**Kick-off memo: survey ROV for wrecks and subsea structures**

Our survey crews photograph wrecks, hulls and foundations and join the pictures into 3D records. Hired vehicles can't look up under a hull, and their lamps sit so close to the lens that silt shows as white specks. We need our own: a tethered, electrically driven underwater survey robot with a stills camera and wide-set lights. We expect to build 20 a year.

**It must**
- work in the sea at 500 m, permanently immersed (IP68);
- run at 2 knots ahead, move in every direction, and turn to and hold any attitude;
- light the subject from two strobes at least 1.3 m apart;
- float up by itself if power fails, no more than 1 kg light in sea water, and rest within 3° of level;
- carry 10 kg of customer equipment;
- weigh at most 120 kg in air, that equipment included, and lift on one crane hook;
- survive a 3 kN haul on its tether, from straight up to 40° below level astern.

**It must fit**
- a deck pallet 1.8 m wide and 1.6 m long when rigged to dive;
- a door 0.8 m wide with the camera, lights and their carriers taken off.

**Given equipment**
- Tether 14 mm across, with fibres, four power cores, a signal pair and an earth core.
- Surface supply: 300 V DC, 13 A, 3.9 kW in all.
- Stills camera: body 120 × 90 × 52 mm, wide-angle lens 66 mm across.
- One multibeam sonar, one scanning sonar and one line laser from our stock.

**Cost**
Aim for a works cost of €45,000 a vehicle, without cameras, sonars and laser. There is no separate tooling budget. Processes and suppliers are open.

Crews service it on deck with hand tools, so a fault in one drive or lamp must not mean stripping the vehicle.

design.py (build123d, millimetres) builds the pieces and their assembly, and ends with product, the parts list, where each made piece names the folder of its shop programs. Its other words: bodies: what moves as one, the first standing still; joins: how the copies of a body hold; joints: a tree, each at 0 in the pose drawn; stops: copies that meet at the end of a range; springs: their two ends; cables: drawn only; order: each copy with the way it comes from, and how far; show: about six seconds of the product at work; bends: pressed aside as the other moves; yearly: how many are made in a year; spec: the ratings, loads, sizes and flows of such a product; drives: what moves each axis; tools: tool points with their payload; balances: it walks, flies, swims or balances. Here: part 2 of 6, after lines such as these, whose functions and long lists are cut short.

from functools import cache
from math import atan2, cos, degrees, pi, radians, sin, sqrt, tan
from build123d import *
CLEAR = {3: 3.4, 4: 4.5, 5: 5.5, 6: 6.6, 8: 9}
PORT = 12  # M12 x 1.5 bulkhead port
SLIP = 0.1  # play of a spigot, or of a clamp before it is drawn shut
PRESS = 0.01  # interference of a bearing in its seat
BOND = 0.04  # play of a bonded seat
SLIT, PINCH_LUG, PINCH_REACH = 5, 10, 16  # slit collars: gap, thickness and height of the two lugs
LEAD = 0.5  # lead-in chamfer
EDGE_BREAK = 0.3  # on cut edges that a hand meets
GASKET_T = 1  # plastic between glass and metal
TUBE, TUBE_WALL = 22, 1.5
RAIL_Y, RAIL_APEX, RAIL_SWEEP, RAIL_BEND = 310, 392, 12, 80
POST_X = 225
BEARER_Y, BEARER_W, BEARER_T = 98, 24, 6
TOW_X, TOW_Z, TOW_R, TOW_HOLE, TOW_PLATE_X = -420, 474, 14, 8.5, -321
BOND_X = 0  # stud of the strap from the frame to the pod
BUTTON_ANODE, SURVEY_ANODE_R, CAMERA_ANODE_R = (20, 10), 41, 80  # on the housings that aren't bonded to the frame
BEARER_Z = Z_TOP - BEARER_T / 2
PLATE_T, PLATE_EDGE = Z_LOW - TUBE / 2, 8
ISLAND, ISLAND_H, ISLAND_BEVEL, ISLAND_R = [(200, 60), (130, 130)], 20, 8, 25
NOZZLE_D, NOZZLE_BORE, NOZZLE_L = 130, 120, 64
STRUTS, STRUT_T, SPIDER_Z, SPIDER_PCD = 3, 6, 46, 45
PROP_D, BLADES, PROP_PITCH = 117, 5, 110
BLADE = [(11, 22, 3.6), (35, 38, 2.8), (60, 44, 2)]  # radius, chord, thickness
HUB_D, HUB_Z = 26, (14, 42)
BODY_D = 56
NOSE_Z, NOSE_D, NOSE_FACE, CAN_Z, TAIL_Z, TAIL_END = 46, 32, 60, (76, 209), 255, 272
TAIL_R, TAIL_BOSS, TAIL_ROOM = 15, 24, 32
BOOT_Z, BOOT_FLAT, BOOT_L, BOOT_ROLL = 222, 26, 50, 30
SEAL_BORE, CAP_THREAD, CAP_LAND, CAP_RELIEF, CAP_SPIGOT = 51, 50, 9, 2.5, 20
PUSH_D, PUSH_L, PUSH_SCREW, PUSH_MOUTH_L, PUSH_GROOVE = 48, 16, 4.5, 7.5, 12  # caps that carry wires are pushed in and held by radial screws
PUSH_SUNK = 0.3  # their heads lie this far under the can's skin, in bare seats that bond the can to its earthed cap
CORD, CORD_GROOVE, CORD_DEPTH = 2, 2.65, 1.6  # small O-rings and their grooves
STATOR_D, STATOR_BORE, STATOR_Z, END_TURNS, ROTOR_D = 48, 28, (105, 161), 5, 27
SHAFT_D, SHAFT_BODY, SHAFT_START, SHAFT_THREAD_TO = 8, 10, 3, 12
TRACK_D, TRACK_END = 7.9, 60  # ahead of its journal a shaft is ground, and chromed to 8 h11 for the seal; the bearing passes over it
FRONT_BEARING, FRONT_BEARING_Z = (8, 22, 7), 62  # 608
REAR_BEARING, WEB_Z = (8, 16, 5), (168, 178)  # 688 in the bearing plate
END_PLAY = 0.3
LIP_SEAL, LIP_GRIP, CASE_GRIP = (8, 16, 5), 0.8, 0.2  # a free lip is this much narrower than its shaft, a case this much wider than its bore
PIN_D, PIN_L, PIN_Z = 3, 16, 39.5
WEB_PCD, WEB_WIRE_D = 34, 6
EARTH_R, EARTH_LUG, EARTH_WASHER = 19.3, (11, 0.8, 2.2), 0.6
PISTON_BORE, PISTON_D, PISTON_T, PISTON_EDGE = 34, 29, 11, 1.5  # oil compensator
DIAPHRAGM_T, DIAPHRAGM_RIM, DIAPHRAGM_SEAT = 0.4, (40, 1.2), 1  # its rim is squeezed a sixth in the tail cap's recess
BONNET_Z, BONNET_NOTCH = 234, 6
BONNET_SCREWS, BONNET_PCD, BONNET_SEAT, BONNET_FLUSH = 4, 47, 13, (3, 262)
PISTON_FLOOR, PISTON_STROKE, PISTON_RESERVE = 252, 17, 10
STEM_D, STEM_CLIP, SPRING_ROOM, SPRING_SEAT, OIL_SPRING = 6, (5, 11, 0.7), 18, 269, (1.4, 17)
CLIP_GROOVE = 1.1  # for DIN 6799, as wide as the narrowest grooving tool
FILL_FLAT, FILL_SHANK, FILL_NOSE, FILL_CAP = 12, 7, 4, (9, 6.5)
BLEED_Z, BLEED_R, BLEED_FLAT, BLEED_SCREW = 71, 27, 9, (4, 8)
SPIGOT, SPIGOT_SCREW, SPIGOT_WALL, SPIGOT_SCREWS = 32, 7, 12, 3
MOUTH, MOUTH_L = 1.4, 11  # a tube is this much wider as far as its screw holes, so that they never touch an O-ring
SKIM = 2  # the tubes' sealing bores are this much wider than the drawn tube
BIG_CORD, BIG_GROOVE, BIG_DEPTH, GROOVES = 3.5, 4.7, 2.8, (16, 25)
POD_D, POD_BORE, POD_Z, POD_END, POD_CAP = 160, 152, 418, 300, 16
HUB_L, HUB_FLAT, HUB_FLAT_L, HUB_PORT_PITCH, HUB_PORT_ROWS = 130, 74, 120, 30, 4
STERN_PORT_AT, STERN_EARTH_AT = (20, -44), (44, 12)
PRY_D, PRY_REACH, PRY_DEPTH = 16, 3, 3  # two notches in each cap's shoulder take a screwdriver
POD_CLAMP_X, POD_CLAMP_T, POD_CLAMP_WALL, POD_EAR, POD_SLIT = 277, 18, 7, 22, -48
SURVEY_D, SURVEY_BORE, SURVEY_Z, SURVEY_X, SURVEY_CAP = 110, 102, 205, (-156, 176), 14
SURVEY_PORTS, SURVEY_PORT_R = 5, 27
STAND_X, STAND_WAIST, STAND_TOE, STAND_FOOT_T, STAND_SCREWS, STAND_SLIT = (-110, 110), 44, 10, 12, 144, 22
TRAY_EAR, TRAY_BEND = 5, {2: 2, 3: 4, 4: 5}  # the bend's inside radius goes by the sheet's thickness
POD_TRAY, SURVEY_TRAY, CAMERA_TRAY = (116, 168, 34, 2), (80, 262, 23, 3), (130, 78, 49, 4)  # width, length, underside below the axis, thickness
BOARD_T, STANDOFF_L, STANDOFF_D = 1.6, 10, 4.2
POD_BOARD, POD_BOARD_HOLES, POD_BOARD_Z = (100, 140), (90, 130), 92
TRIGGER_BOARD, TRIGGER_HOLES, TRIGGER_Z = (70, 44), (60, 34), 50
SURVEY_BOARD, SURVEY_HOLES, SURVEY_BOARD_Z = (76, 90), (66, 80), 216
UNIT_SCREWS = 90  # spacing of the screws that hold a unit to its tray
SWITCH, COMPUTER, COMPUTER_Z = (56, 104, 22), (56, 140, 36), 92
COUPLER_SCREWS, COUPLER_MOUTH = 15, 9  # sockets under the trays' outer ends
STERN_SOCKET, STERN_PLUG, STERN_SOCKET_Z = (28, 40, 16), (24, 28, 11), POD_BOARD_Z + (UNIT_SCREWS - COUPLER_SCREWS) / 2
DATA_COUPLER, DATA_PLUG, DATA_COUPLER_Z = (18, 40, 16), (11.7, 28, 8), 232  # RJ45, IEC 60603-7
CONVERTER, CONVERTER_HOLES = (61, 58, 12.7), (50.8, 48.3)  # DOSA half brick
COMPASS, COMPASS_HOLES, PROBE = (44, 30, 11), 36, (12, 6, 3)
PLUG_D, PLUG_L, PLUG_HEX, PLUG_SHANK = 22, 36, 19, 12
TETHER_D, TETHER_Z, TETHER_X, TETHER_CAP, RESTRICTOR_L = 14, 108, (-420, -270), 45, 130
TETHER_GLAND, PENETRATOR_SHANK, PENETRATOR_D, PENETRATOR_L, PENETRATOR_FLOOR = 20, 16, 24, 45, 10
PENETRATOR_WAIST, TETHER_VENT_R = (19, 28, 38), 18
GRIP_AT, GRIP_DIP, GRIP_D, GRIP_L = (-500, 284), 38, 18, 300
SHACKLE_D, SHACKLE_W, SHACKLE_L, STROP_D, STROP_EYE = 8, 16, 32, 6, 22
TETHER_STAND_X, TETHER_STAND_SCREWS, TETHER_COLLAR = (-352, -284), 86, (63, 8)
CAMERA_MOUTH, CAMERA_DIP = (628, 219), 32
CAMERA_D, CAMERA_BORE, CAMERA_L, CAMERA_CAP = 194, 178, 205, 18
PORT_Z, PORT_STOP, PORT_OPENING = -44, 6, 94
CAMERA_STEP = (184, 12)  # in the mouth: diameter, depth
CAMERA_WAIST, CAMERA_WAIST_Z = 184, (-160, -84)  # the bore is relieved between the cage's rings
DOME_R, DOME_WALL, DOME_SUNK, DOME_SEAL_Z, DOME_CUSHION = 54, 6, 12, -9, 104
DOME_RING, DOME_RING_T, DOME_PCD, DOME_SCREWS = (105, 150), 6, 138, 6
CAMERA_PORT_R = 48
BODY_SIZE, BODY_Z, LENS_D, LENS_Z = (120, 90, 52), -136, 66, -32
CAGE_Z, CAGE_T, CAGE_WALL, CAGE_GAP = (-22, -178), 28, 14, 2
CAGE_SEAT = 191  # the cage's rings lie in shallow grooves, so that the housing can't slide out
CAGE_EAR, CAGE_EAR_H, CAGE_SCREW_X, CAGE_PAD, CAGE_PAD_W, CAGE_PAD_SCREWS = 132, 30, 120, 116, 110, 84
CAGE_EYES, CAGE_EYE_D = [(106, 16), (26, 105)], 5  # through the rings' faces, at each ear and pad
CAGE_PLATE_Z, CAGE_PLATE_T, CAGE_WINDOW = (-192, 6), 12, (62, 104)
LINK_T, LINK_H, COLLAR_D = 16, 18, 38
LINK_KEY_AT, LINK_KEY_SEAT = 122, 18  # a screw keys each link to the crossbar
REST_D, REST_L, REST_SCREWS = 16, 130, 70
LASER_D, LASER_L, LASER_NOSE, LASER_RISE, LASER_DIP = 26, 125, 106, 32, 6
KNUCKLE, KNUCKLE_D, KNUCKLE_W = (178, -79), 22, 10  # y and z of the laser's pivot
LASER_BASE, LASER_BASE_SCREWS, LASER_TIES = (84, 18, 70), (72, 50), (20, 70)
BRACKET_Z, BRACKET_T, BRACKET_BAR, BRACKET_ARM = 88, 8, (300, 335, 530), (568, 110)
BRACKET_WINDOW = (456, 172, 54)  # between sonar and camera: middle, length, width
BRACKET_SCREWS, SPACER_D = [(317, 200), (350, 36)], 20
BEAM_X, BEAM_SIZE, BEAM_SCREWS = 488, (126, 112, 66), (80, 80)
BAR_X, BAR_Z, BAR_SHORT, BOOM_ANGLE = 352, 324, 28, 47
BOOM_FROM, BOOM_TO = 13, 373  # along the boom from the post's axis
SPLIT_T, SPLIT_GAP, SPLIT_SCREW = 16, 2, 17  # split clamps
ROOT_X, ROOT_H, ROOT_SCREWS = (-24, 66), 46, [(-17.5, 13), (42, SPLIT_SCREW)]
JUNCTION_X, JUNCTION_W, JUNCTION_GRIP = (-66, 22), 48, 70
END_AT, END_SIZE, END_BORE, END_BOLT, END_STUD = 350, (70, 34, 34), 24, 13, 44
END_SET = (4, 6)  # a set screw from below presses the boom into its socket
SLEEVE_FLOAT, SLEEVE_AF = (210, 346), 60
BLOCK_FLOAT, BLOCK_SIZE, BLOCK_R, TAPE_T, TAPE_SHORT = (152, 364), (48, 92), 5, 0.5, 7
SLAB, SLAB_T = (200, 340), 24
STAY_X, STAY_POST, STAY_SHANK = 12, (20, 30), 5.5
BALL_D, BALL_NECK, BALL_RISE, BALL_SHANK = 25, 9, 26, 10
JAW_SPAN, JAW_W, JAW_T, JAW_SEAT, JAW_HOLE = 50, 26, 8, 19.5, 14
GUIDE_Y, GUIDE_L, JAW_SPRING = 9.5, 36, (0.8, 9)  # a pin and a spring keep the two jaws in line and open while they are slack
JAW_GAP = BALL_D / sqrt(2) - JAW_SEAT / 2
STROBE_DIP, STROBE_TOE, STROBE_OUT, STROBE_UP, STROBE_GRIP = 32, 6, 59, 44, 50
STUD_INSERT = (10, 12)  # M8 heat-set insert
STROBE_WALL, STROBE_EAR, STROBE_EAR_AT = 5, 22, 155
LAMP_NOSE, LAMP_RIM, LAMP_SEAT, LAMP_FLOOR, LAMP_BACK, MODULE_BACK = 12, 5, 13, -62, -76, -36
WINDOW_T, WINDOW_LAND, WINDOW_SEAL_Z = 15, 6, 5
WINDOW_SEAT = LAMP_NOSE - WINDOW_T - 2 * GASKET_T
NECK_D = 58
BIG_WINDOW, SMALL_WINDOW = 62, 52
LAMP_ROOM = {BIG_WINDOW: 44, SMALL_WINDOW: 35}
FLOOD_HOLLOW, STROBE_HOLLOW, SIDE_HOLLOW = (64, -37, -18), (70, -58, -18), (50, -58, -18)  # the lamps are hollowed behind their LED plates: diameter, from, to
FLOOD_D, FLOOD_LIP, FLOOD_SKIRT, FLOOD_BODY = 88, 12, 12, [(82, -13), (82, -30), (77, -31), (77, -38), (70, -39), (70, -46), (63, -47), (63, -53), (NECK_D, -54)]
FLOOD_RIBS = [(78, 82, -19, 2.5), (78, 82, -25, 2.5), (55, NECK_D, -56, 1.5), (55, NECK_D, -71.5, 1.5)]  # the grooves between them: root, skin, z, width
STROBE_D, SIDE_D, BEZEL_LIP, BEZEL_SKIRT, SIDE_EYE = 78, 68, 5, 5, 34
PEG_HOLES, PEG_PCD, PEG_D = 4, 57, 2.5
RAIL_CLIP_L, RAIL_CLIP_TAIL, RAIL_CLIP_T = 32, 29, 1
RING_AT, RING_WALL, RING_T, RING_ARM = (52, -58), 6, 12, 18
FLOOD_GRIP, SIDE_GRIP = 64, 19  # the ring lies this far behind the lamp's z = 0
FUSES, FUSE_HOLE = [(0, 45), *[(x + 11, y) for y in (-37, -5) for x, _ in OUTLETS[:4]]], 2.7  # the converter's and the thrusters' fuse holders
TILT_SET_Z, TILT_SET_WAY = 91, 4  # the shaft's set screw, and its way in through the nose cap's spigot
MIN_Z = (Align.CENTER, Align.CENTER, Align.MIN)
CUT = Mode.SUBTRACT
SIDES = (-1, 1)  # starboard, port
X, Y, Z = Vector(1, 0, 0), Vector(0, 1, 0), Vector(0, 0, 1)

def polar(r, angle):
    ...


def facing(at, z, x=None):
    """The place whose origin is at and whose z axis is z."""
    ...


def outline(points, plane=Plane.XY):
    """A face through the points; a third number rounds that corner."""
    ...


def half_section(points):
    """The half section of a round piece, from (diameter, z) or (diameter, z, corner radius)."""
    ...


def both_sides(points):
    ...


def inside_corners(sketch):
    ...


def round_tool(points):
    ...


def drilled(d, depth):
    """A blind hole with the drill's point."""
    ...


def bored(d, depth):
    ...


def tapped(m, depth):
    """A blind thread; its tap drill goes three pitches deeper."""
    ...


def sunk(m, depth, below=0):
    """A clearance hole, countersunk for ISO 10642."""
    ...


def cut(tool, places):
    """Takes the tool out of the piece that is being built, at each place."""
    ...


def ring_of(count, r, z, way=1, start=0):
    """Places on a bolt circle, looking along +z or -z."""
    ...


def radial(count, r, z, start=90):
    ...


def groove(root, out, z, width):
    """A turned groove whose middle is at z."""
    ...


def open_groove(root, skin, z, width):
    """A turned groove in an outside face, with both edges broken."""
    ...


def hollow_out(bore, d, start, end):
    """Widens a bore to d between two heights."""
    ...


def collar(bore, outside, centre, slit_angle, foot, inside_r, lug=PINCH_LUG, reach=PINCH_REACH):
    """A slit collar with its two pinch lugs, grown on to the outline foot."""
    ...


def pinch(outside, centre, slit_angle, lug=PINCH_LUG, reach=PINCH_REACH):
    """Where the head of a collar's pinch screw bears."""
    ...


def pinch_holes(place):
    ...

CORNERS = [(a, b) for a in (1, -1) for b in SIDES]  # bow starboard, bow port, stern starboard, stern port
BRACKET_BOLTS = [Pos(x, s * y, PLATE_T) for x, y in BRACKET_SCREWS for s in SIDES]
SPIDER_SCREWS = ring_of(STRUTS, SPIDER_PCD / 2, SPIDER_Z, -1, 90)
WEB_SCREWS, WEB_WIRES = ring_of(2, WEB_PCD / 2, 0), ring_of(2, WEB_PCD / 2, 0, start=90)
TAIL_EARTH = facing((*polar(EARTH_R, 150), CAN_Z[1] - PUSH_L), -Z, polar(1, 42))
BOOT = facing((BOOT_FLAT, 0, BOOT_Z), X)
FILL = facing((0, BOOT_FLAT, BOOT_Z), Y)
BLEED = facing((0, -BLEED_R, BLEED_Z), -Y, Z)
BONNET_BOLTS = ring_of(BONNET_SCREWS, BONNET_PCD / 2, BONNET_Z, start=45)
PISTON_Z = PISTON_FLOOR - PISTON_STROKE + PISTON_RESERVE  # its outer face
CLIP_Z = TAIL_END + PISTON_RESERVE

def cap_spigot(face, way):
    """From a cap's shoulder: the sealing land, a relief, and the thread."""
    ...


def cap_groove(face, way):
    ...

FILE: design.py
def can_mouth(face, way, bore):
    """From a can's end: the lead-in for the O-ring, the sealing bore, the thread and its relief."""
    end = CAP_SPIGOT + 1
    steps = [(SEAL_BORE + 1, 0), (SEAL_BORE, 1.5), (SEAL_BORE, CAP_LAND + 1), (CAP_THREAD, CAP_LAND + 1), (CAP_THREAD, end), (CAP_THREAD + 0.4, end), (CAP_THREAD + 0.4, end + CAP_RELIEF), (bore, end + CAP_RELIEF)]
    return [(d, face + way * z) for d, z in steps]


def push_spigot(face, way):
    """From a cap's shoulder: the part that takes the screws, and the sealing land."""
    root, land = spigot_root(PUSH_D), PUSH_D - SLIP
    return [(d, face + way * z) for d, z in ((root, 0), (root, PUSH_MOUTH_L - LEAD), (land, PUSH_MOUTH_L - LEAD), (land, PUSH_L - LEAD), (land - 2 * LEAD, PUSH_L))]


def push_features(face, way):
    groove(PUSH_D - 2 * CORD_DEPTH, PUSH_D, face + way * PUSH_GROOVE, CORD_GROOVE)
    cut(tapped(3, 5.5), radial(SPIGOT_SCREWS, spigot_root(PUSH_D) / 2, face + way * PUSH_SCREW))


def push_mouth(face, way):
    return [(PUSH_D + MOUTH, face), (PUSH_D + MOUTH, face + way * PUSH_MOUTH_L), (PUSH_D, face + way * (PUSH_MOUTH_L + 2))]


def push_screws(face, way):
    return radial(SPIGOT_SCREWS, BODY_D / 2, face + way * PUSH_SCREW)


def make_motor_can():
    front, back = CAN_Z
    with BuildPart() as can:
        shoulder = [(STATOR_D, WEB_Z[1]), (STATOR_D - 4, WEB_Z[1]), (STATOR_D - 4, WEB_Z[1] + 3), (PUSH_D, WEB_Z[1] + 3)]
        revolve(half_section([(BODY_D, front), *can_mouth(front, 1, STATOR_D), *shoulder, *push_mouth(back, -1)[::-1], (BODY_D, back)]), Axis.Z)
        cut(sunk(3, (BODY_D - PUSH_D) / 2, PUSH_SUNK), push_screws(back, -1))
    return can.part


def make_nose_cap():
    face, end, seat = CAN_Z[0], CAN_Z[0] + CAP_SPIGOT, FRONT_BEARING_Z + FRONT_BEARING[2]
    seals = NOSE_Z + 2 * LIP_SEAL[2] + 1
    outside = [(NOSE_D - 4, NOSE_Z), (NOSE_D, NOSE_Z + 2), (NOSE_D, NOSE_FACE), (BODY_D - 2, NOSE_FACE), (BODY_D, NOSE_FACE + 1), (BODY_D, face), *cap_spigot(face, 1)]
    inside = [(34, end), (34, seat + 1), (FRONT_BEARING[1] + 2 * LEAD, seat + 1), (FRONT_BEARING[1] - PRESS, seat + 1 - LEAD), (FRONT_BEARING[1] - PRESS, FRONT_BEARING_Z), (18, FRONT_BEARING_Z), (18, FRONT_BEARING_Z - 1.5),
              (SHAFT_D + 3, FRONT_BEARING_Z - 1.5), (SHAFT_D + 3, seals), (LIP_SEAL[1], seals), (LIP_SEAL[1], NOSE_Z + LEAD), (LIP_SEAL[1] + 2 * LEAD, NOSE_Z)]
    with BuildPart() as cap:
        revolve(half_section(outside + inside), Axis.Z)
        cap_groove(face, 1)
        cut(tapped(3, 8), ring_of(STRUTS, SPIDER_PCD / 2, NOSE_FACE, -1, 90))
        with Locations(BLEED):
            Box(BLEED_FLAT, BODY_D, 5, align=MIN_Z, mode=CUT)
        cut(tapped(BLEED_SCREW[0], BLEED_SCREW[1] + 1.5), [BLEED])  # its drill breaks into the corner of the oil's room
        cut(bored(TILT_SET_WAY, CAP_THREAD / 4), radial(1, CAP_THREAD / 2, TILT_SET_Z))  # inside the O-ring: it vents a thruster's thread, and passes the tilt drive's set screw
    return cap.part


def make_tail_cap():
    face, rim, seat = CAN_Z[1], DIAPHRAGM_RIM[0] + 1, BONNET_Z - DIAPHRAGM_SEAT
    outside = [*push_spigot(face, -1)[::-1], (BODY_D, face), (BODY_D, BONNET_Z - LEAD), (BODY_D - 2 * LEAD, BONNET_Z)]
    inside = [(rim, BONNET_Z), (rim, seat), (TAIL_ROOM + 2 * LEAD, seat), (TAIL_ROOM, seat - LEAD), (TAIL_ROOM, face - PUSH_L)]
    with BuildPart() as cap:
        revolve(half_section(outside + inside), Axis.Z)
        push_features(face, -1)
        for place, flat, d in ((BOOT, PLUG_D, PORT), (FILL, FILL_FLAT, 6)):
            with Locations(facing(place.position, Plane(place).z_dir, Z)):
                Box(flat, BODY_D, 5, align=MIN_Z, mode=CUT)
            cut(bored(d, BOOT_FLAT / 2), [place])
        cut(tapped(3, 8), [TAIL_EARTH, *BONNET_BOLTS])
    return cap.part


def make_bonnet():
    """It clamps the diaphragm's rim. The sea comes in, and is rinsed out, through the holes in its boss."""
    high, (flush_d, flush_z) = TAIL_Z - BONNET_Z, BONNET_FLUSH
    outside = [(BODY_D - 2 * LEAD, BONNET_Z), (BODY_D, BONNET_Z + LEAD), (BODY_D, TAIL_Z, TAIL_R), (TAIL_BOSS, TAIL_Z), (TAIL_BOSS, TAIL_END - 1), (TAIL_BOSS - 2, TAIL_END)]
    inside = [(STEM_D + 0.5, TAIL_END), (STEM_D + 0.5, SPRING_SEAT), (SPRING_ROOM, SPRING_SEAT), (SPRING_ROOM, PISTON_FLOOR), (PISTON_D + 2, PISTON_FLOOR), (PISTON_BORE, PISTON_FLOOR - 5),
              (PISTON_BORE, BONNET_Z + LEAD), (PISTON_BORE + 2 * LEAD, BONNET_Z)]
    with BuildPart() as bonnet:
        revolve(half_section(outside + inside), Axis.Z)
        cut(bored(CLEAR[3], high), each(BONNET_BOLTS, [up(high)]))
        with BuildSketch(Plane.XY.offset(BONNET_Z + BONNET_SEAT)):
            with PolarLocations(BODY_D / 2, BONNET_SCREWS, 45):
                SlotCenterToCenter(BODY_D - BONNET_PCD, BONNET_NOTCH)
        extrude(amount=high, mode=CUT)
        cut(bored(flush_d, TAIL_BOSS / 2), radial(2, TAIL_BOSS / 2, flush_z))
    return bonnet.part


def make_piston():
    """The diaphragm centres it and rolls on its side. The stem shows the oil's reserve, and its clip stops the piston when that is spent."""
    d, inner, end = PISTON_D, PISTON_Z - PISTON_T, CLIP_Z + 3
    with BuildPart() as piston:
        revolve(half_section([(0, inner), (d, inner, PISTON_EDGE), (d, PISTON_Z - LEAD), (d - 2 * LEAD, PISTON_Z), (STEM_D, PISTON_Z), (STEM_D, end - LEAD), (STEM_D - 2 * LEAD, end), (0, end)]), Axis.Z)
        groove(STEM_CLIP[0], STEM_D + 1, CLIP_Z + STEM_CLIP[2] - CLIP_GROOVE / 2, CLIP_GROOVE)
    return piston.part


def make_bearing_plate():
    t, d, seat = WEB_Z[1] - WEB_Z[0], STATOR_D - BOND, REAR_BEARING[2] + END_PLAY
    with BuildPart() as plate:
        revolve(half_section([(REAR_BEARING[1] + 2 * LEAD, -t), (d, -t), (d, -LEAD), (d - 2 * LEAD, 0), (13, 0), (13, seat - t), (REAR_BEARING[1] - PRESS, seat - t), (REAR_BEARING[1] - PRESS, LEAD - t)]), Axis.Z)
        cut(bored(3, t), WEB_SCREWS)
        cut(bored(WEB_WIRE_D, t), WEB_WIRES)
    return plate.part


def journals(web):
    """A shaft from the end of its seal track on: js6 journals and shoulders for both inner rings."""
    first, end = FRONT_BEARING_Z + FRONT_BEARING[2], web + REAR_BEARING[2]
    return [(TRACK_D, TRACK_END), (SHAFT_D, TRACK_END), (SHAFT_D, first), (SHAFT_BODY, first), (SHAFT_BODY, web), (SHAFT_D, web), (SHAFT_D, end - LEAD), (SHAFT_D - 2 * LEAD, end), (0, end)]


def make_propeller_shaft():
    """The nut's washer seats on the shoulder, so that it holds the nylon hub without crushing it."""
    thread = [(0, SHAFT_START), (4.6, SHAFT_START), (6, SHAFT_START + 0.7), (6, SHAFT_THREAD_TO), (4.6, SHAFT_THREAD_TO), (4.6, HUB_Z[0]), (TRACK_D - 0.4, HUB_Z[0]), (TRACK_D, HUB_Z[0] + 0.7)]
    with BuildPart() as shaft:
        revolve(half_section(thread + journals(WEB_Z[0])), Axis.Z)
        cut(bored(PIN_D, SHAFT_D), [facing((SHAFT_D / 2, 0, PIN_Z), X)])
    return shaft.part


def propeller(hand):
    middle = sum(HUB_Z) / 2
    with BuildPart() as blade:
        for r, chord, thick in BLADE:
            with BuildSketch(Plane((r, 0, middle), x_dir=Y, z_dir=X)):
                SlotOverall(chord, thick, rotation=hand * degrees(atan2(PROP_PITCH, 6.283 * r)))
        loft()
        Cylinder(PROP_D / 2, NOZZLE_L, align=MIN_Z, mode=Mode.INTERSECT)
    with BuildPart() as prop:
        revolve(half_section([(0, HUB_Z[0]), (HUB_D + 2, HUB_Z[0], 3), (HUB_D + 2, HUB_Z[1]), (0, HUB_Z[1])]), Axis.Z)
        with PolarLocations(0, BLADES):
            add(blade.part)
        Hole((SHAFT_D + SLIP) / 2)
        with Locations((0, 0, PIN_Z - PIN_D / 2)):
            Box(PIN_L + 2, PIN_D + 0.3, 2 * PIN_D, align=MIN_Z, mode=CUT)  # slot for the drive pin
    return prop.part


def make_right_propeller():
    return propeller(1)


def make_left_propeller():
    return propeller(-1)


def make_nozzle():
    foil = [(NOZZLE_BORE + 2, 0), (NOZZLE_D - 4, 0), (NOZZLE_D, 18, 80), (NOZZLE_D, NOZZLE_L, 1), (NOZZLE_D - 5, NOZZLE_L, 1), (NOZZLE_BORE, NOZZLE_L - 16, 40), (NOZZLE_BORE, 12, 80)]
    with BuildPart() as nozzle:
        revolve(half_section(foil), Axis.Z)
        revolve(half_section([(NOSE_D + 0.4, SPIDER_Z), (BODY_D - 2, SPIDER_Z), (BODY_D - 2, NOSE_FACE), (NOSE_D + 0.4, NOSE_FACE)]), Axis.Z)
        for k in range(STRUTS):
            with BuildSketch(Plane(Rot(0, 0, 30 + 360 * k / STRUTS) * facing((BODY_D / 2 - 3, 0, (SPIDER_Z + NOSE_FACE) / 2), X, Z))):
                SlotOverall(NOSE_FACE - SPIDER_Z - 1, STRUT_T)
            extrude(amount=(NOZZLE_D - BODY_D) / 2 + 1.5)
        cut(bored(CLEAR[3], NOSE_FACE - SPIDER_Z), SPIDER_SCREWS)
    return nozzle.part


# ================================================================ pressure housings: spigots with two O-rings, held by radial screws on the wet side
def tray_screws(bore):
    return (bore - SPIGOT_WALL - 4) / 2


def spigot(bore, face, way):
    """The outside of a spigot and its end, from the shoulder."""
    steps = [(spigot_root(bore), 0), (spigot_root(bore), MOUTH_L - LEAD), (bore - SLIP, MOUTH_L - LEAD), (bore - SLIP, SPIGOT - 1), (bore - SLIP - 2, SPIGOT), (bore - 2 * SPIGOT_WALL - 2, SPIGOT)]
    return [(d, face + way * z) for d, z in steps]


def spigot_root(bore):
    return bore + MOUTH - 4 * SLIP


def tube_mouth(bore, face, way):
    """From where the spigot's shoulder lies: the wide part with the screw holes, and the cone that squeezes the O-rings."""
    return [(bore + MOUTH, face), (bore + MOUTH, face + way * MOUTH_L), (bore, face + way * (MOUTH_L + 2))]


def spigot_features(bore, face, way, tray=False, start=90):
    for z in GROOVES:
        groove(bore - 2 * BIG_DEPTH, bore, face + way * z, BIG_GROOVE)
    cut(tapped(4, 8.5), radial(SPIGOT_SCREWS, spigot_root(bore) / 2, face + way * SPIGOT_SCREW, start))
    if tray:
        cut(tapped(4, 11.5), ring_of(2, tray_screws(bore), face + way * SPIGOT, way, start - 90))


def housing_tube(outside, bore, length):
    seat = SPIGOT + 3
    with BuildPart() as tube:
        revolve(half_section([(outside - 1, 0), (outside, LEAD), (outside, length - LEAD), (outside - 1, length), *tube_mouth(bore, length, -1), (bore, length - seat), (bore - SKIM, length - seat - 1),
                              (bore - SKIM, seat + 1), (bore, seat), *tube_mouth(bore, 0, 1)[::-1]]), Axis.Z)
        for z in (SPIGOT_SCREW, length - SPIGOT_SCREW):
            cut(sunk(4, (outside - bore) / 2 + 1), radial(SPIGOT_SCREWS, outside / 2, z))
    return tube.part


def end_cap(outside, bore, thick, ports, tray=False, holes=()):
    """Its shoulder is at z = 0, its spigot below. holes: thread, depth, places."""
    with BuildPart() as cap:
        revolve(half_section([(0, thick), (outside, thick, 4), (outside, 0), *spigot(bore, 0, -1), (bore - 2 * SPIGOT_WALL - 2, 0), (0, 0)]), Axis.Z)
        spigot_features(bore, 0, -1, tray)
        cut(bored(PRY_D, PRY_DEPTH), ring_of(2, (outside + PRY_D) / 2 - PRY_REACH, PRY_DEPTH))
        if ports:
            cut(bored(PORT, thick), ports)
        for m, depth, places in holes:
            cut(tapped(m, depth), places)
    return cap.part


def tray_flange(bore, size):
    """The flange with its two ears, from the bend upward; the axis of the housing is at the origin."""
    width, _, drop, thick = size
    r, rise = tray_screws(bore), TRAY_BEND[thick] + thick - drop
    half = [(width / 2, rise), (width / 2, rise + 3), (r + TRAY_EAR, -8), (r + TRAY_EAR, TRAY_EAR, 3), (r - 7, TRAY_EAR, 3), (r - 7, -4), (width / 2 - 14, rise + 10)]
    return outline(both_sides(half)) - [Pos(s * r, 0) * Circle(CLEAR[4] / 2, mode=Mode.PRIVATE) for s in SIDES]


def grid(size, middle):
    return [(a * size[0] / 2, middle + b * size[1] / 2) for a, b in CORNERS]


def tray(bore, size, holes):
    """Bent from sheet: the flange stands on z = 0 and the deck runs along z, below the axis. holes: diameter, x, z."""
    width, length, drop, thick = size
    bend = TRAY_BEND[thick]
    rise, flange = bend + thick - drop + 1, tray_flange(bore, size)
    with BuildPart() as sheet:
        extrude(outline([(rise, 0), (-drop, 0, bend + thick), (-drop, length), (thick - drop, length), (thick - drop, thick, bend), (rise, thick)], Plane.YZ), width / 2, both=True)
        extrude(flange, thick, dir=Z)
        for d, x, z in holes:
            cut(bored(d, thick), [facing((x, -drop, z), -Y)])
    return sheet.part


POD_TRAY_HOLES = [*[(STANDOFF_D, *p) for p in grid(POD_BOARD_HOLES, POD_BOARD_Z)], *[(CLEAR[3], 0, POD_BOARD_Z + s * UNIT_SCREWS / 2) for s in SIDES], (CLEAR[3], 0, STERN_SOCKET_Z - COUPLER_SCREWS / 2)]
SURVEY_TRAY_HOLES = [*[(STANDOFF_D, *p) for p in grid(SURVEY_HOLES, SURVEY_BOARD_Z)], *[(CLEAR[3], 0, z + s * apart / 2) for z, apart in ((COMPUTER_Z, UNIT_SCREWS), (DATA_COUPLER_Z, COUPLER_SCREWS)) for s in SIDES]]
TRIPOD_Z = BODY_Z + CAMERA_L - SPIGOT
CAMERA_TRAY_HOLES = [*[(STANDOFF_D, *p) for p in grid(TRIGGER_HOLES, TRIGGER_Z)], (7, 0, TRIPOD_Z)]
HUB_TURN = -135  # the hub's two flats look down and outward
HUB_PORTS = [Rot(0, 0, turn) * facing((HUB_FLAT, s * HUB_PORT_PITCH / 2, (k - (HUB_PORT_ROWS - 1) / 2) * HUB_PORT_PITCH), X, Z) for turn in (0, 90) for s in SIDES for k in range(HUB_PORT_ROWS)]
HUB_EARTH = facing((*polar(tray_screws(POD_BORE), 120 - HUB_TURN), -HUB_L / 2 - SPIGOT), -Z, polar(-1, 120 - HUB_TURN))
HUB_BOND = Rot(0, 0, -HUB_TURN) * facing((POD_D / 2, 0, BOND_X), X, Z)
FINGER = facing((0, tray_screws(POD_BORE), SPIGOT), Z, Y)  # on a spigot's end
HUB_FINGERS, CAP_FINGER = [Rot(0, 0, -HUB_TURN) * Rot(0, turn, 0) * Pos(0, 0, HUB_L / 2) * FINGER for turn in (0, 180)], Rot(0, 180, 0) * FINGER
STERN_EARTH = facing((*STERN_EARTH_AT, 0), -Z, -Y)
STERN_PORTS = [Pos(s * STERN_PORT_AT[0], STERN_PORT_AT[1], POD_CAP) for s in SIDES]
CONVERTER_BOLTS = [facing((*p, 0), -Z) for p in grid(CONVERTER_HOLES, 0)]
COMPASS_BOLTS = ring_of(2, COMPASS_HOLES / 2, 0, -1)
SURVEY_ANODE, CAMERA_ANODE = Pos(0, -SURVEY_ANODE_R, SURVEY_CAP), Pos(0, CAMERA_ANODE_R, CAMERA_CAP)
SURVEY_CAP_PORTS = [*ring_of(SURVEY_PORTS, SURVEY_PORT_R, SURVEY_CAP, start=90), Pos(0, 0, SURVEY_CAP)]
CAMERA_CAP_PORTS = [*[Pos(*polar(CAMERA_PORT_R, a), CAMERA_CAP) for a in (20, 160, 65, 115)], Pos(0, 0, CAMERA_CAP)]


def make_pod_hub():
    end = HUB_L / 2
    with BuildPart() as hub:
        revolve(half_section([(POD_D, end), *spigot(POD_BORE, end, 1), *spigot(POD_BORE, -end, -1)[::-1], (POD_D, -end)]), Axis.Z)
        for way in SIDES:
            spigot_features(POD_BORE, way * end, way, True, 90 - HUB_TURN)
        with PolarLocations(HUB_FLAT, 2, angular_range=180):
            Box(POD_D, POD_D, HUB_FLAT_L, align=(Align.MIN, Align.CENTER, Align.CENTER), mode=CUT)
        cut(bored(PORT, HUB_FLAT / 3), HUB_PORTS)
        cut(tapped(3, 8), [HUB_EARTH, *HUB_FINGERS])
        cut(tapped(5, 10), [HUB_BOND])
    return hub.part


def make_pod_tube():
    return housing_tube(POD_D, POD_BORE, POD_END - HUB_L / 2)


def make_pod_bow_cap():
    return end_cap(POD_D, POD_BORE, POD_CAP, [], holes=[(3, 6.5, COMPASS_BOLTS), (3, 8, [CAP_FINGER])])


def make_pod_stern_cap():
    """The converter's baseplate lies on its inner face, in thermal grease: 37 W go to the sea with 7 K of rise."""
    return end_cap(POD_D, POD_BORE, POD_CAP, STERN_PORTS, holes=[(3, 8.5, [*CONVERTER_BOLTS, STERN_EARTH])])


def make_pod_tray():
    return tray(POD_BORE, POD_TRAY, POD_TRAY_HOLES)


POD_CLAMP_D = POD_D + 2 * POD_CLAMP_WALL
POD_PINCH = pinch(POD_CLAMP_D, (0, 0), POD_SLIT)


def make_pod_clamp():
    """Screwed to the bearers from below: with the float in place, the pod is lowered 62 and drawn out over the survey pod, aft."""
    top, out = BEARER_Z - POD_Z, BEARER_Y + BEARER_W / 2
    with BuildPart() as clamp:
        ears = outline(both_sides([(out, top - POD_EAR, 4), (out, top)]))
        extrude(collar(POD_D, POD_CLAMP_D, (0, 0), POD_SLIT, ears, 4.5), POD_CLAMP_T / 2, both=True)
        cut(bored(CLEAR[6], POD_EAR), [facing((s * BEARER_Y, top, 0), Y) for s in SIDES])
        pinch_holes(POD_PINCH)
    return clamp.part


def make_survey_tube():
    return housing_tube(SURVEY_D, SURVEY_BORE, SURVEY_X[1] - SURVEY_X[0])


def make_survey_cap():
    return end_cap(SURVEY_D, SURVEY_BORE, SURVEY_CAP, SURVEY_CAP_PORTS, True, [(4, 8, [SURVEY_ANODE])])


def make_survey_tray():
    return tray(SURVEY_BORE, SURVEY_TRAY, SURVEY_TRAY_HOLES)


def stand_pinch(bore, slit_angle):
    return pinch(bore + 2 * POD_CLAMP_WALL, (0, 0), slit_angle)


def stand(bore, floor, screws, slit_angle):
    toe = screws / 2 + STAND_TOE
    with BuildPart() as post:
        foot = outline(both_sides([(toe, floor), (toe, floor + STAND_FOOT_T, 3), (STAND_WAIST / 2, floor + STAND_FOOT_T), (STAND_WAIST / 2, 0)]))
        extrude(collar(bore, bore + 2 * POD_CLAMP_WALL, (0, 0), slit_angle, foot, 4.5), POD_CLAMP_T / 2, both=True)
        cut(bored(CLEAR[6], STAND_FOOT_T), [facing((s * screws / 2, floor + STAND_FOOT_T, 0), Y) for s in SIDES])
        pinch_holes(stand_pinch(bore, slit_angle))
    return post.part


def make_pod_stand():
    return stand(SURVEY_D, PLATE_T + ISLAND_H - SURVEY_Z, STAND_SCREWS, STAND_SLIT)


def make_termination_stand():
    return stand(BODY_D, PLATE_T - TETHER_Z, TETHER_STAND_SCREWS, 90)


def bare_board(size, holes):
    with BuildPart() as board:
        Box(*size, BOARD_T, align=MIN_Z)
        with GridLocations(*holes, 2, 2):
            Hole(3.2 / 2)
    return board.part


def make_controller_board():
    return bare_board(POD_BOARD, POD_BOARD_HOLES)


def make_power_board():
    with BuildPart() as board:
        add(bare_board(POD_BOARD, POD_BOARD_HOLES))
        with Locations(*FUSES):
            Hole(FUSE_HOLE / 2)
    return board.part


def make_trigger_board():
    return bare_board(TRIGGER_BOARD, TRIGGER_HOLES)


def make_survey_board():
    return bare_board(SURVEY_BOARD, SURVEY_HOLES)


TETHER_CAN = TETHER_X[1] - TETHER_X[0]
TETHER_STOP = TETHER_STAND_X[0] - TETHER_X[0] + POD_CLAMP_T / 2
TETHER_EARTH = facing((*polar(EARTH_R, 30), PUSH_L), Z, polar(1, 138))
TETHER_VENT = Pos(0, TETHER_VENT_R, TETHER_CAN)
GRIP = facing((GRIP_AT[0], 0, GRIP_AT[1]), (-cos(radians(GRIP_DIP)), 0, -sin(radians(GRIP_DIP))), -Y)
STROP_END = (GRIP * Pos(0, GRIP_D / 2, 6)).position
SHACKLE = facing((TOW_X, 0, TOW_Z), STROP_END - Vector(TOW_X, 0, TOW_Z), Y) * Pos(0, 0, (TOW_HOLE - SHACKLE_D) / 2)
SHACKLE_PIN = facing((SHACKLE_W / 2 + SHACKLE_D, 0, 0), X)
THIMBLE = SHACKLE * Pos(0, 0, SHACKLE_L + LEAD + STROP_EYE / 2)


def make_termination_can():
    """Its collar bears on the after stand. The tether lies slack here: its pull goes through the grip to the tow eye."""
    d, front, floor = TETHER_COLLAR[0], TETHER_STOP + TETHER_COLLAR[1], TETHER_CAN - PLUG_SHANK
    outside = [(BODY_D, TETHER_CAN, 4), (BODY_D, front), (d, front), (d, TETHER_STOP), (BODY_D, TETHER_STOP), (BODY_D, 0)]
    with BuildPart() as can:
        revolve(half_section([*push_mouth(0, 1), (PUSH_D, floor), (PORT, floor), (PORT, TETHER_CAN), *outside]), Axis.Z)
        cut(sunk(3, (BODY_D - PUSH_D) / 2, PUSH_SUNK), push_screws(0, 1))
        cut(bored(BLEED_SCREW[0], PLUG_SHANK), [TETHER_VENT])  # for the vacuum test
    return can.part


def make_termination_cap():
    with BuildPart() as cap:
        outside = [(TETHER_GLAND + 16, -TETHER_CAP), (BODY_D, 20 - TETHER_CAP), (BODY_D, 0), *push_spigot(0, 1)]
        revolve(half_section([*outside, (TAIL_ROOM - 4, PUSH_L), (TAIL_ROOM - 4, 18 - TETHER_CAP), (TETHER_GLAND, 18 - TETHER_CAP), (TETHER_GLAND, -TETHER_CAP)]), Axis.Z)
        push_features(0, 1)
        cut(tapped(3, 8), [TETHER_EARTH])
    return cap.part

# ================================================================ survey camera
CAMERA = facing((CAMERA_MOUTH[0], 0, CAMERA_MOUTH[1]), (cos(radians(CAMERA_DIP)), 0, -sin(radians(CAMERA_DIP))), Y)
DOME_BOLTS = ring_of(DOME_SCREWS, DOME_PCD / 2, 0)
CAGE_PAD_BOLTS = [(s * CAGE_PAD_SCREWS / 2, z) for z in CAGE_Z for s in SIDES]
LASER_BOLTS = [(a * LASER_BASE_SCREWS[0] / 2, KNUCKLE[1] - 18 + b * LASER_BASE_SCREWS[1] / 2) for a, b in CORNERS]
LINK_AT = (CAMERA.inverse() * Pos(BAR_X, 0, BAR_Z)).position  # the crossbar's axis, seen from the camera
LINK_PINCH = pinch(COLLAR_D, (LINK_AT.Z, LINK_AT.Y), -100)
LINK_KEY = facing(Vector(LINK_AT.Z, LINK_AT.Y) + Vector(polar(LINK_KEY_SEAT, LINK_KEY_AT)), polar(1, LINK_KEY_AT))
REST_Z = BRACKET_Z + BRACKET_T + REST_D / 2
REST_X = CAMERA_MOUTH[0] - (CAGE_PAD + CAGE_PLATE_T + REST_D / 2 - (CAMERA_MOUTH[1] - REST_Z) * cos(radians(CAMERA_DIP))) / sin(radians(CAMERA_DIP))
REST = Pos(REST_X, 0, REST_Z) * facing((0, 0, 0), Y, Z)
REST_ENDS = [facing((0, 0, s * REST_L / 2), Z * s) for s in SIDES]
REST_BOLTS = [facing((REST_X, s * REST_SCREWS / 2, BRACKET_Z), -Z) for s in SIDES]
BEAM_BOLTS = [Pos(BEAM_X + x, y, BRACKET_Z + BRACKET_T) for x, y in grid(BEAM_SCREWS, 0)]


def make_camera_tube():
    seat, stop, (wide, deep) = PORT_Z - SPIGOT, CAMERA_BORE - 6, CAMERA_STEP
    inside = [(wide + 2 * LEAD, 0), (wide, -LEAD), (wide, -deep), (CAMERA_BORE + 3, -deep), (CAMERA_BORE + MOUTH, -deep - 2), *tube_mouth(CAMERA_BORE, PORT_Z, -1)[1:], (CAMERA_BORE, seat), (stop, seat), (stop, seat - PORT_STOP),
              (CAMERA_BORE, seat - PORT_STOP), *tube_mouth(CAMERA_BORE, -CAMERA_L, 1)[::-1]]
    with BuildPart() as tube:
        revolve(half_section([*inside, (CAMERA_D - 1, -CAMERA_L), (CAMERA_D, LEAD - CAMERA_L), (CAMERA_D, 0, 2)]), Axis.Z)
        groove(CAMERA_BORE - 1, CAMERA_WAIST, sum(CAMERA_WAIST_Z) / 2, CAMERA_WAIST_Z[1] - CAMERA_WAIST_Z[0])
        for z in CAGE_Z:
            groove(CAGE_SEAT, CAMERA_D + 1, z, CAGE_T + 6 * SLIP)
        for z in (PORT_Z - SPIGOT_SCREW, SPIGOT_SCREW - CAMERA_L):
            cut(sunk(4, (CAMERA_D - CAMERA_BORE) / 2 + 1), radial(SPIGOT_SCREWS, CAMERA_D / 2, z))
    return tube.part


def make_camera_port():
    """Its outer face is at z = 0. The dome's edge stands on a gasket that follows the seat as it dishes, so the glass is loaded along its wall."""
    bore, seat = 2 * (DOME_R + SLIP), -DOME_SUNK - GASKET_T
    with BuildPart() as port:
        revolve(half_section([(bore + 1.4, 0), *spigot(CAMERA_BORE, 0, -1)[:-1], (CAMERA_BORE - 26, -SPIGOT), (PORT_OPENING, -SPIGOT + 8), (PORT_OPENING, seat), (bore, seat), (bore, -1.5)]), Axis.Z)
        groove(bore - 1, 2 * (DOME_R + CORD_DEPTH - SLIP), DOME_SEAL_Z, CORD_GROOVE)
        spigot_features(CAMERA_BORE, 0, -1)
        cut(tapped(4, 10), DOME_BOLTS)
    return port.part


def make_dome_ring():
    """Screwed down on the port; only its O-ring touches the glass."""
    with BuildPart() as ring:
        revolve(half_section([(DOME_RING[0], CORD), (DOME_CUSHION + 2 * CORD, CORD), (DOME_CUSHION + 2 * CORD, 0), (DOME_RING[1], 0), (DOME_RING[1], DOME_RING_T, 1), (DOME_RING[0] + 4, DOME_RING_T), (DOME_RING[0], DOME_RING_T - 2)]), Axis.Z)
        cut(sunk(4, DOME_RING_T), [Pos(0, 0, DOME_RING_T) * p for p in DOME_BOLTS])
    return ring.part


def make_camera_cap():
    return end_cap(CAMERA_D, CAMERA_BORE, CAMERA_CAP, CAMERA_CAP_PORTS, True, [(4, 8, [CAMERA_ANODE])])


def make_camera_tray():
    return tray(CAMERA_BORE, CAMERA_TRAY, CAMERA_TRAY_HOLES)


def cage_half(hole):
    with BuildPart() as half:
        with BuildSketch() as sketch:
            Circle(CAMERA_D / 2 + CAGE_WALL)
            add(outline(both_sides([(CAGE_EAR, 0), (CAGE_EAR, CAGE_EAR_H, 3)])))
            add(outline(both_sides([(CAGE_PAD_W / 2, 0), (CAGE_PAD_W / 2, CAGE_PAD, 2)])))
            with Locations((0, CAGE_GAP / 2)):
                Rectangle(3 * CAGE_EAR, 2 * CAGE_PAD, align=(Align.CENTER, Align.MAX), mode=CUT)
            fillet(inside_corners(sketch), 4.5)
            Circle((CAGE_SEAT + SLIP) / 2, mode=CUT)
        extrude(amount=CAGE_T / 2, both=True)
        cut(bored(CAGE_EYE_D, CAGE_T), [Pos(s * x, y, CAGE_T / 2) for x, y in CAGE_EYES for s in SIDES])
        cut(bored(hole, CAGE_EAR_H), [facing((s * CAGE_SCREW_X, CAGE_EAR_H, 0), Y) for s in SIDES])
        cut(tapped(6, 16), [facing((s * CAGE_PAD_SCREWS / 2, CAGE_PAD, 0), Y) for s in SIDES])
    return half.part


def make_cage_cap():
    return cage_half(CLEAR[6])


def make_cage_saddle():
    return cage_half(6)


def cage_plate(laser):
    """x is the camera's x, -y its z."""
    with BuildPart() as plate:
        with BuildSketch():
            with Locations((0, -sum(CAGE_PLATE_Z) / 2)):
                RectangleRounded(CAGE_PAD_W, CAGE_PLATE_Z[1] - CAGE_PLATE_Z[0], 4)
            with Locations((0, -sum(CAGE_Z) / 2)):
                RectangleRounded(CAGE_WINDOW[0] - 10 * laser, CAGE_WINDOW[1], 8, mode=CUT)
        extrude(amount=CAGE_PLATE_T)
        cut(sunk(6, CAGE_PLATE_T), [Pos(x, -z, CAGE_PLATE_T) for x, z in CAGE_PAD_BOLTS])
        if laser:
            cut(bored(5, CAGE_PLATE_T), [Pos(x, -z, CAGE_PLATE_T) for x, z in LASER_BOLTS])
    return plate.part


def make_cage_top():
    return cage_plate(True)


def make_cage_bottom():
    return cage_plate(False)


def make_camera_link():
    """x is the camera's z, y its y."""
    front, top = CAGE_Z[1] + CAGE_T / 2, -CAGE_EAR_H
    with BuildPart() as link:
        arm = outline([(front, top), (front, top - LINK_H, 4), (front - 2 * CAGE_T, top - LINK_H), (LINK_AT.Z, LINK_AT.Y - 8), (LINK_AT.Z, LINK_AT.Y + 12), (front - 2 * CAGE_T, top)])
        extrude(collar(TUBE, COLLAR_D, (LINK_AT.Z, LINK_AT.Y), -100, arm, 2.5), LINK_T / 2, both=True)
        cut(bored(CLEAR[6], LINK_H), [facing((CAGE_Z[1], top, 0), Y)])
        pinch_holes(LINK_PINCH)
        cut(bored(5, LINK_KEY_SEAT), [LINK_KEY])
        cut(bored(1.5 * LINK_T, 3), [LINK_KEY * Pos(0, 0, 3)])
    return link.part


def make_camera_rest():
    with BuildPart() as rest:
        Cylinder(REST_D / 2, REST_L)
        chamfer(rest.edges().filter_by(GeomType.CIRCLE), 1)
        cut(bored(5, REST_D), [facing((REST_D / 2, 0, s * REST_SCREWS / 2), X) for s in SIDES])
        cut(tapped(6, 14), REST_ENDS)
    return rest.part


def make_sonar_bracket():
    (back, front, span), (tip, width) = BRACKET_BAR, BRACKET_ARM
    half = [(span / 2, back, 6), (span / 2, front - 8, 6), (width / 2 + 60, front), (width / 2, front + 35, 20), (width / 2, tip, 6)]
    with BuildPart() as bracket:
        extrude(outline([(x, y, *r) for y, x, *r in both_sides(half)]), BRACKET_T, dir=Z)
        with BuildSketch():
            with Locations((BRACKET_WINDOW[0], 0)):
                RectangleRounded(*BRACKET_WINDOW[1:], 12)
        extrude(amount=BRACKET_T, mode=CUT)
        cut(bored(CLEAR[6], BRACKET_T), [Pos(p.position.X, p.position.Y, BRACKET_T) for p in BRACKET_BOLTS])
        cut(bored(CLEAR[6], BRACKET_T), [Pos(p.position.X, p.position.Y, BRACKET_T) for p in BEAM_BOLTS])
        cut(sunk(5, BRACKET_T), [Pos(0, 0, -BRACKET_Z) * p for p in REST_BOLTS])
    return bracket.part


def make_bracket_spacer():
    with BuildPart() as spacer:
        Cylinder(SPACER_D / 2, BRACKET_Z - PLATE_T, align=MIN_Z)
        chamfer(spacer.edges().filter_by(GeomType.CIRCLE), LEAD)
        Hole(CLEAR[6] / 2)
    return spacer.part


def make_laser_base():
    """Its origin is the pivot; its axes are the camera's."""
    length, height, width = LASER_BASE
    floor = CAGE_PAD + CAGE_PLATE_T - KNUCKLE[0]
    with BuildPart() as base:
        with BuildSketch(Plane((0, floor, -18), x_dir=X, z_dir=Y)):
            RectangleRounded(length, width, 4)
        extrude(amount=height)
        with BuildSketch(Plane.YZ):
            Circle(KNUCKLE_D / 2)
            add(outline([(0, KNUCKLE_D / 2), (0, -KNUCKLE_D / 2), (floor + 2, -KNUCKLE_D), (floor + 2, KNUCKLE_D / 2)]))
        extrude(amount=-KNUCKLE_W)
        cut(bored(CLEAR[6], KNUCKLE_W), [facing((0, 0, 0), X)])
        cut(bored(CLEAR[5], height), [facing((x, floor + height, z - KNUCKLE[1]), Y) for x, z in LASER_BOLTS])
    return base.part


LASER_BED = (LASER_D - 6, LASER_D / 2 + 5)  # width, and underside below the laser's axis


def make_laser_holder():
    width, under = LASER_BED
    with BuildPart() as holder:
        with BuildSketch(Plane.YZ):
            Circle(KNUCKLE_D / 2)
            Rectangle(LASER_RISE - LASER_D / 2, KNUCKLE_D, align=(Align.MIN, Align.CENTER))
        extrude(amount=KNUCKLE_W)
        with Locations((0, LASER_RISE - under, -KNUCKLE_D / 2)):
            Box(width, 8, LASER_TIES[1] + KNUCKLE_D, align=(Align.CENTER, Align.MIN, Align.MIN))
        with Locations((0, LASER_RISE, 0)):
            Cylinder(LASER_D / 2, 2 * LASER_L, mode=CUT)
        cut(bored(CLEAR[6], KNUCKLE_W), [facing((KNUCKLE_W, 0, 0), X)])
    return holder.part


# ================================================================ booms: x runs along the boom from the post's axis
JUNCTION = (BAR_X - POST_X) / cos(radians(BOOM_ANGLE))
BAR_HALF = RAIL_Y + JUNCTION * sin(radians(BOOM_ANGLE)) - BAR_SHORT
BAR_WAY = 90 + BOOM_ANGLE  # where the crossbar leaves the starboard boom
JUNCTION_SCREWS = [Vector(-46, -SPLIT_SCREW), Vector(12, -SPLIT_SCREW), Vector(36, -SPLIT_SCREW).rotate(Axis.Z, BAR_WAY), Vector(62, SPLIT_SCREW).rotate(Axis.Z, BAR_WAY)]
STROBE_PINCH = Rot(0, 0, STROBE_EAR_AT) * facing((STROBE_D / 2 + STROBE_WALL + STROBE_EAR - 11, -SLIT / 2 - STROBE_WALL, 0), -Y)


def plain_tube(length):
    with BuildPart() as tube:
        with BuildSketch(Plane.YZ):
            Circle(TUBE / 2)
            Circle(TUBE / 2 - TUBE_WALL, mode=CUT)
        extrude(amount=length)
    return tube.part


def make_crossbar():
    with BuildPart() as bar:
        add(plain_tube(2 * BAR_HALF))
        cut(bored(5.1, TUBE / 2), [Pos(BAR_HALF + s * CAGE_SCREW_X, 0, TUBE / 2) for s in SIDES])
    return bar.part


def make_boom():
    with BuildPart() as boom:
        add(plain_tube(BOOM_TO - BOOM_FROM))
        cut(bored(CLEAR[5], TUBE), [facing((END_AT + END_BOLT - BOOM_FROM, TUBE / 2, 0), Y)])
    return boom.part


def trough(angle, start, end):
    """The bed of a tube in one half of a split clamp."""
    with Locations(Rot(0, 0, angle) * facing((start, 0, 0), X)):
        Cylinder((TUBE + SLIP) / 2, end - start, align=MIN_Z, mode=CUT)


def make_root_clamp():
    """Two alike halves grip post and boom; each is tapped on one side."""
    top = SPLIT_GAP / 2 + SPLIT_T
    with BuildPart() as half:
        extrude(Pos(0, 0, SPLIT_GAP / 2) * outline([(x, y, 5) for x, y in ((ROOT_X[0], -ROOT_H / 2), (ROOT_X[1], -ROOT_H / 2), (ROOT_X[1], ROOT_H / 2), (ROOT_X[0], ROOT_H / 2))]), SPLIT_T, dir=Z)
        trough(90, -ROOT_H, ROOT_H)
        trough(0, 0, ROOT_X[1] + 1)
        cut(bored(CLEAR[5], top), [Pos(x, y, top) for x, y in ROOT_SCREWS])
        cut(bored(5, top), [Pos(x, -y, top) for x, y in ROOT_SCREWS])
    return half.part


def junction_half(hand, hole):
    arm = [Vector(JUNCTION_GRIP, s * JUNCTION_W / 2).rotate(Axis.Z, BAR_WAY) for s in SIDES]
    points = [(JUNCTION_X[0], -JUNCTION_W / 2), (JUNCTION_X[1], -JUNCTION_W / 2), (JUNCTION_X[1], JUNCTION_W / 2 - 8), *[(p.X, p.Y) for p in arm]]
    top = SPLIT_GAP / 2 + SPLIT_T
    with BuildPart() as half:
        extrude(Pos(0, 0, SPLIT_GAP / 2) * outline([(x, hand * y, 5) for x, y in points]), SPLIT_T, dir=Z)
        trough(0, JUNCTION_X[0] - 5, JUNCTION_X[1] + 1)
        trough(hand * BAR_WAY, 0, JUNCTION_GRIP + 1)
        cut(bored(hole, top), [Pos(p.X, hand * p.Y, top) for p in JUNCTION_SCREWS])
        cut(bored(6, SPLIT_T), [Pos(STAY_X, 0, top)])
    return half.part


def make_junction_clamp():
    return junction_half(1, 5)


def make_junction_cap():
    return junction_half(-1, CLEAR[5])


END_STUDS = [facing((END_SIZE[0], 0, 0), X), Pos(END_STUD, 0, END_SIZE[2] / 2)]
END_SET_AT = facing((END_BOLT, 0, -END_SIZE[2] / 2), -Z)


def make_boom_end():
    with BuildPart() as end:
        with BuildSketch():
            RectangleRounded(*END_SIZE[:2], 3, align=(Align.MIN, Align.CENTER))
        extrude(amount=END_SIZE[2] / 2, both=True)
        cut(drilled(TUBE + 0.5, END_BORE), [facing((0, 0, 0), -X)])
        cut(bored(CLEAR[5], END_SIZE[1]), [facing((END_BOLT, END_SIZE[1] / 2, 0), Y)])
        cut(bored(END_SET[0], END_SIZE[2] / 2), [END_SET_AT])
        cut(tapped(8, BALL_SHANK + 2), END_STUDS)
    return end.part


def block_section(grow=0):
    return Pos(0, SLEEVE_AF / 2 + BLOCK_SIZE[1] / 2) * outline([(a * (BLOCK_SIZE[0] / 2 + grow), a * b * (BLOCK_SIZE[1] / 2 + grow), BLOCK_R + grow) for a, b in CORNERS])


def make_boom_float():
    with BuildPart() as block:
        extrude(Plane.YZ * block_section(), BLOCK_FLOAT[1] - BLOCK_FLOAT[0], dir=X)
    return block.part


def make_boom_slab():
    with BuildPart() as slab:
        with BuildSketch(Plane.YZ):
            RectangleRounded(SLAB_T, BLOCK_SIZE[1] - 2 * BLOCK_R, BLOCK_R)
        extrude(amount=SLAB[1] - SLAB[0])
    return slab.part


def jaw(hole, guide, side):
    """The middle of its two balls is the origin."""
    with BuildPart() as plate:
        with BuildSketch(Plane.XY.offset(JAW_GAP)):
            SlotCenterToCenter(JAW_SPAN, JAW_W)
        extrude(amount=JAW_T)
        cut(round_tool([(0, 0), (JAW_SEAT, 0), (JAW_HOLE, (JAW_HOLE - JAW_SEAT) / 2), (JAW_HOLE, -JAW_T), (0, -JAW_T)]), [facing((s * JAW_SPAN / 2, 0, JAW_GAP), -Z) for s in SIDES])
        cut(bored(hole, JAW_T), [Pos(0, 0, JAW_GAP + JAW_T)])
        cut(bored(guide, JAW_T), [Pos(0, side * GUIDE_Y, JAW_GAP + JAW_T)])
    return plate.part


def make_ball_jaw():
    return jaw(CLEAR[6], PIN_D + 2 * SLIP, 1)


def make_tapped_jaw():
    return jaw(6, PIN_D + SLIP, -1)


STROBE_STUD = facing((STROBE_OUT, BALL_RISE - STROBE_UP, 0), -Y)


def make_strobe_clamp():
    r, under = STROBE_D / 2 + STROBE_WALL, BALL_RISE - STROBE_UP
    with BuildPart() as clamp:
        with BuildSketch() as sketch:
            Circle(r)
            add(outline([polar(r - 0.5, 58), (0, 0), polar(r - 0.5, -65), (STROBE_OUT - 13, under), (STROBE_OUT + 13, under, 2), (STROBE_OUT + 13, under + 9, 3)]))
            with Locations(Rot(0, 0, STROBE_EAR_AT)):
                Rectangle(r + STROBE_EAR, SLIT + 2 * STROBE_WALL, align=(Align.MIN, Align.CENTER))
                Rectangle(r + STROBE_EAR, SLIT, align=(Align.MIN, Align.CENTER), mode=CUT)
            Circle(STROBE_D / 2 + 2 * SLIP, mode=CUT)
        extrude(amount=STROBE_GRIP / 2, both=True)
        for s in SIDES:  # the ears taper to their bolt
            ear = [(r + 3, s * STROBE_GRIP / 2), (r + STROBE_EAR + 1, s * STROBE_GRIP / 2), (r + STROBE_EAR + 1, s * 10)]
            extrude(Rot(0, 0, STROBE_EAR_AT) * outline(ear, Plane.XZ), 3 * STROBE_WALL, both=True, mode=CUT)
            arm = [(r + 3, s * STROBE_GRIP / 2), (STROBE_OUT + 14, s * STROBE_GRIP / 2), (STROBE_OUT + 14, s * 12)]
            extrude(outline(arm, Plane.XZ), r, both=True, mode=CUT)
        cut(bored(CLEAR[6], SLIT + 2 * STROBE_WALL), [STROBE_PINCH])
        cut(bored(STUD_INSERT[0], STUD_INSERT[1] + 2), [STROBE_STUD])
    return clamp.part


# ================================================================ lamps: z runs forward; the bezel bears at LAMP_NOSE
def lamp_thread(window):
    return window + 2 * LAMP_RIM


def window_opening(window):
    return window - 2 * WINDOW_LAND


def lamp_housing(window, skirt, body, hollow, ribs=()):
    thread, seat, opening = lamp_thread(window), window + 2 * SLIP, window_opening(window)
    nose = [(thread - 1.6, LAMP_NOSE - LEAD), (thread, LAMP_NOSE - LEAD - 0.8), (thread, -2), (thread - 1.6, -2), (thread - 1.6, -skirt - 1)]
    inside = [(PORT, LAMP_BACK), (PORT, LAMP_FLOOR), (LAMP_ROOM[window], LAMP_FLOOR), (LAMP_ROOM[window], -LAMP_SEAT), (opening, -LAMP_SEAT), (opening, WINDOW_SEAT), (seat, WINDOW_SEAT),
              (seat, LAMP_NOSE - 2), (seat + 1, LAMP_NOSE - LEAD)]
    d, front = body[0]
    with BuildPart() as housing:
        revolve(half_section([*nose, (d - 2 * EDGE_BREAK, front), (d, front - EDGE_BREAK), *body[1:], (body[-1][0], LAMP_BACK, 3), *inside]), Axis.Z)
        groove(window, window + 2 * CORD_DEPTH, WINDOW_SEAL_Z, CORD_GROOVE)
        hollow_out(LAMP_ROOM[window], *hollow)
        for rib in ribs:
            open_groove(*rib)
    return housing.part


def bezel(window, outside, lip, skirt, eye, pegs=False):
    thread, front = lamp_thread(window), LAMP_NOSE + lip
    inside = [(eye + lip, front), (eye, LAMP_NOSE + 1), (eye, LAMP_NOSE), (thread + 0.4, LAMP_NOSE), (thread + 0.4, LAMP_NOSE - 3), (thread, LAMP_NOSE - 3), (thread, -2), (thread + 1, -2), (thread + 1, -skirt)]
    with BuildPart() as ring:
        revolve(half_section([(outside - 1, -skirt), (outside, LEAD - skirt), (outside, front, lip / 2), *inside]), Axis.Z)
        if pegs:
            cut(drilled(PEG_D, lip / 2), ring_of(PEG_HOLES, PEG_PCD / 2, front))
    return ring.part


def make_flood_housing():
    return lamp_housing(BIG_WINDOW, FLOOD_SKIRT, FLOOD_BODY, FLOOD_HOLLOW, FLOOD_RIBS)


def make_strobe_housing():
    return lamp_housing(BIG_WINDOW, BEZEL_SKIRT, [(STROBE_D, -BEZEL_SKIRT - 1)], STROBE_HOLLOW)


def make_side_housing():
    return lamp_housing(SMALL_WINDOW, BEZEL_SKIRT, [(SIDE_D - 2, -BEZEL_SKIRT - 1), (SIDE_D - 2, RING_T / 2 - SIDE_GRIP + 1), (NECK_D, RING_T / 2 - SIDE_GRIP + 1)], SIDE_HOLLOW)


def make_flood_bezel():
    return bezel(BIG_WINDOW, FLOOD_D, FLOOD_LIP, FLOOD_SKIRT, BIG_WINDOW - 6)


def make_strobe_bezel():
    return bezel(BIG_WINDOW, STROBE_D, BEZEL_LIP, BEZEL_SKIRT, BIG_WINDOW - 4)


def make_side_bezel():
    return bezel(SMALL_WINDOW, SIDE_D, BEZEL_LIP, BEZEL_SKIRT, SMALL_WINDOW - 4)


def make_side_camera_bezel():
    return bezel(SMALL_WINDOW, SIDE_D, BEZEL_LIP, BEZEL_SKIRT, SIDE_EYE, pegs=True)


RING_D = NECK_D + 2 * RING_WALL
CLIP_SCREW = Pos(0, -RAIL_CLIP_TAIL, RING_T / 2 + 2 * RAIL_CLIP_T)
RING_PINCH = pinch(RING_D, RING_AT, -90)
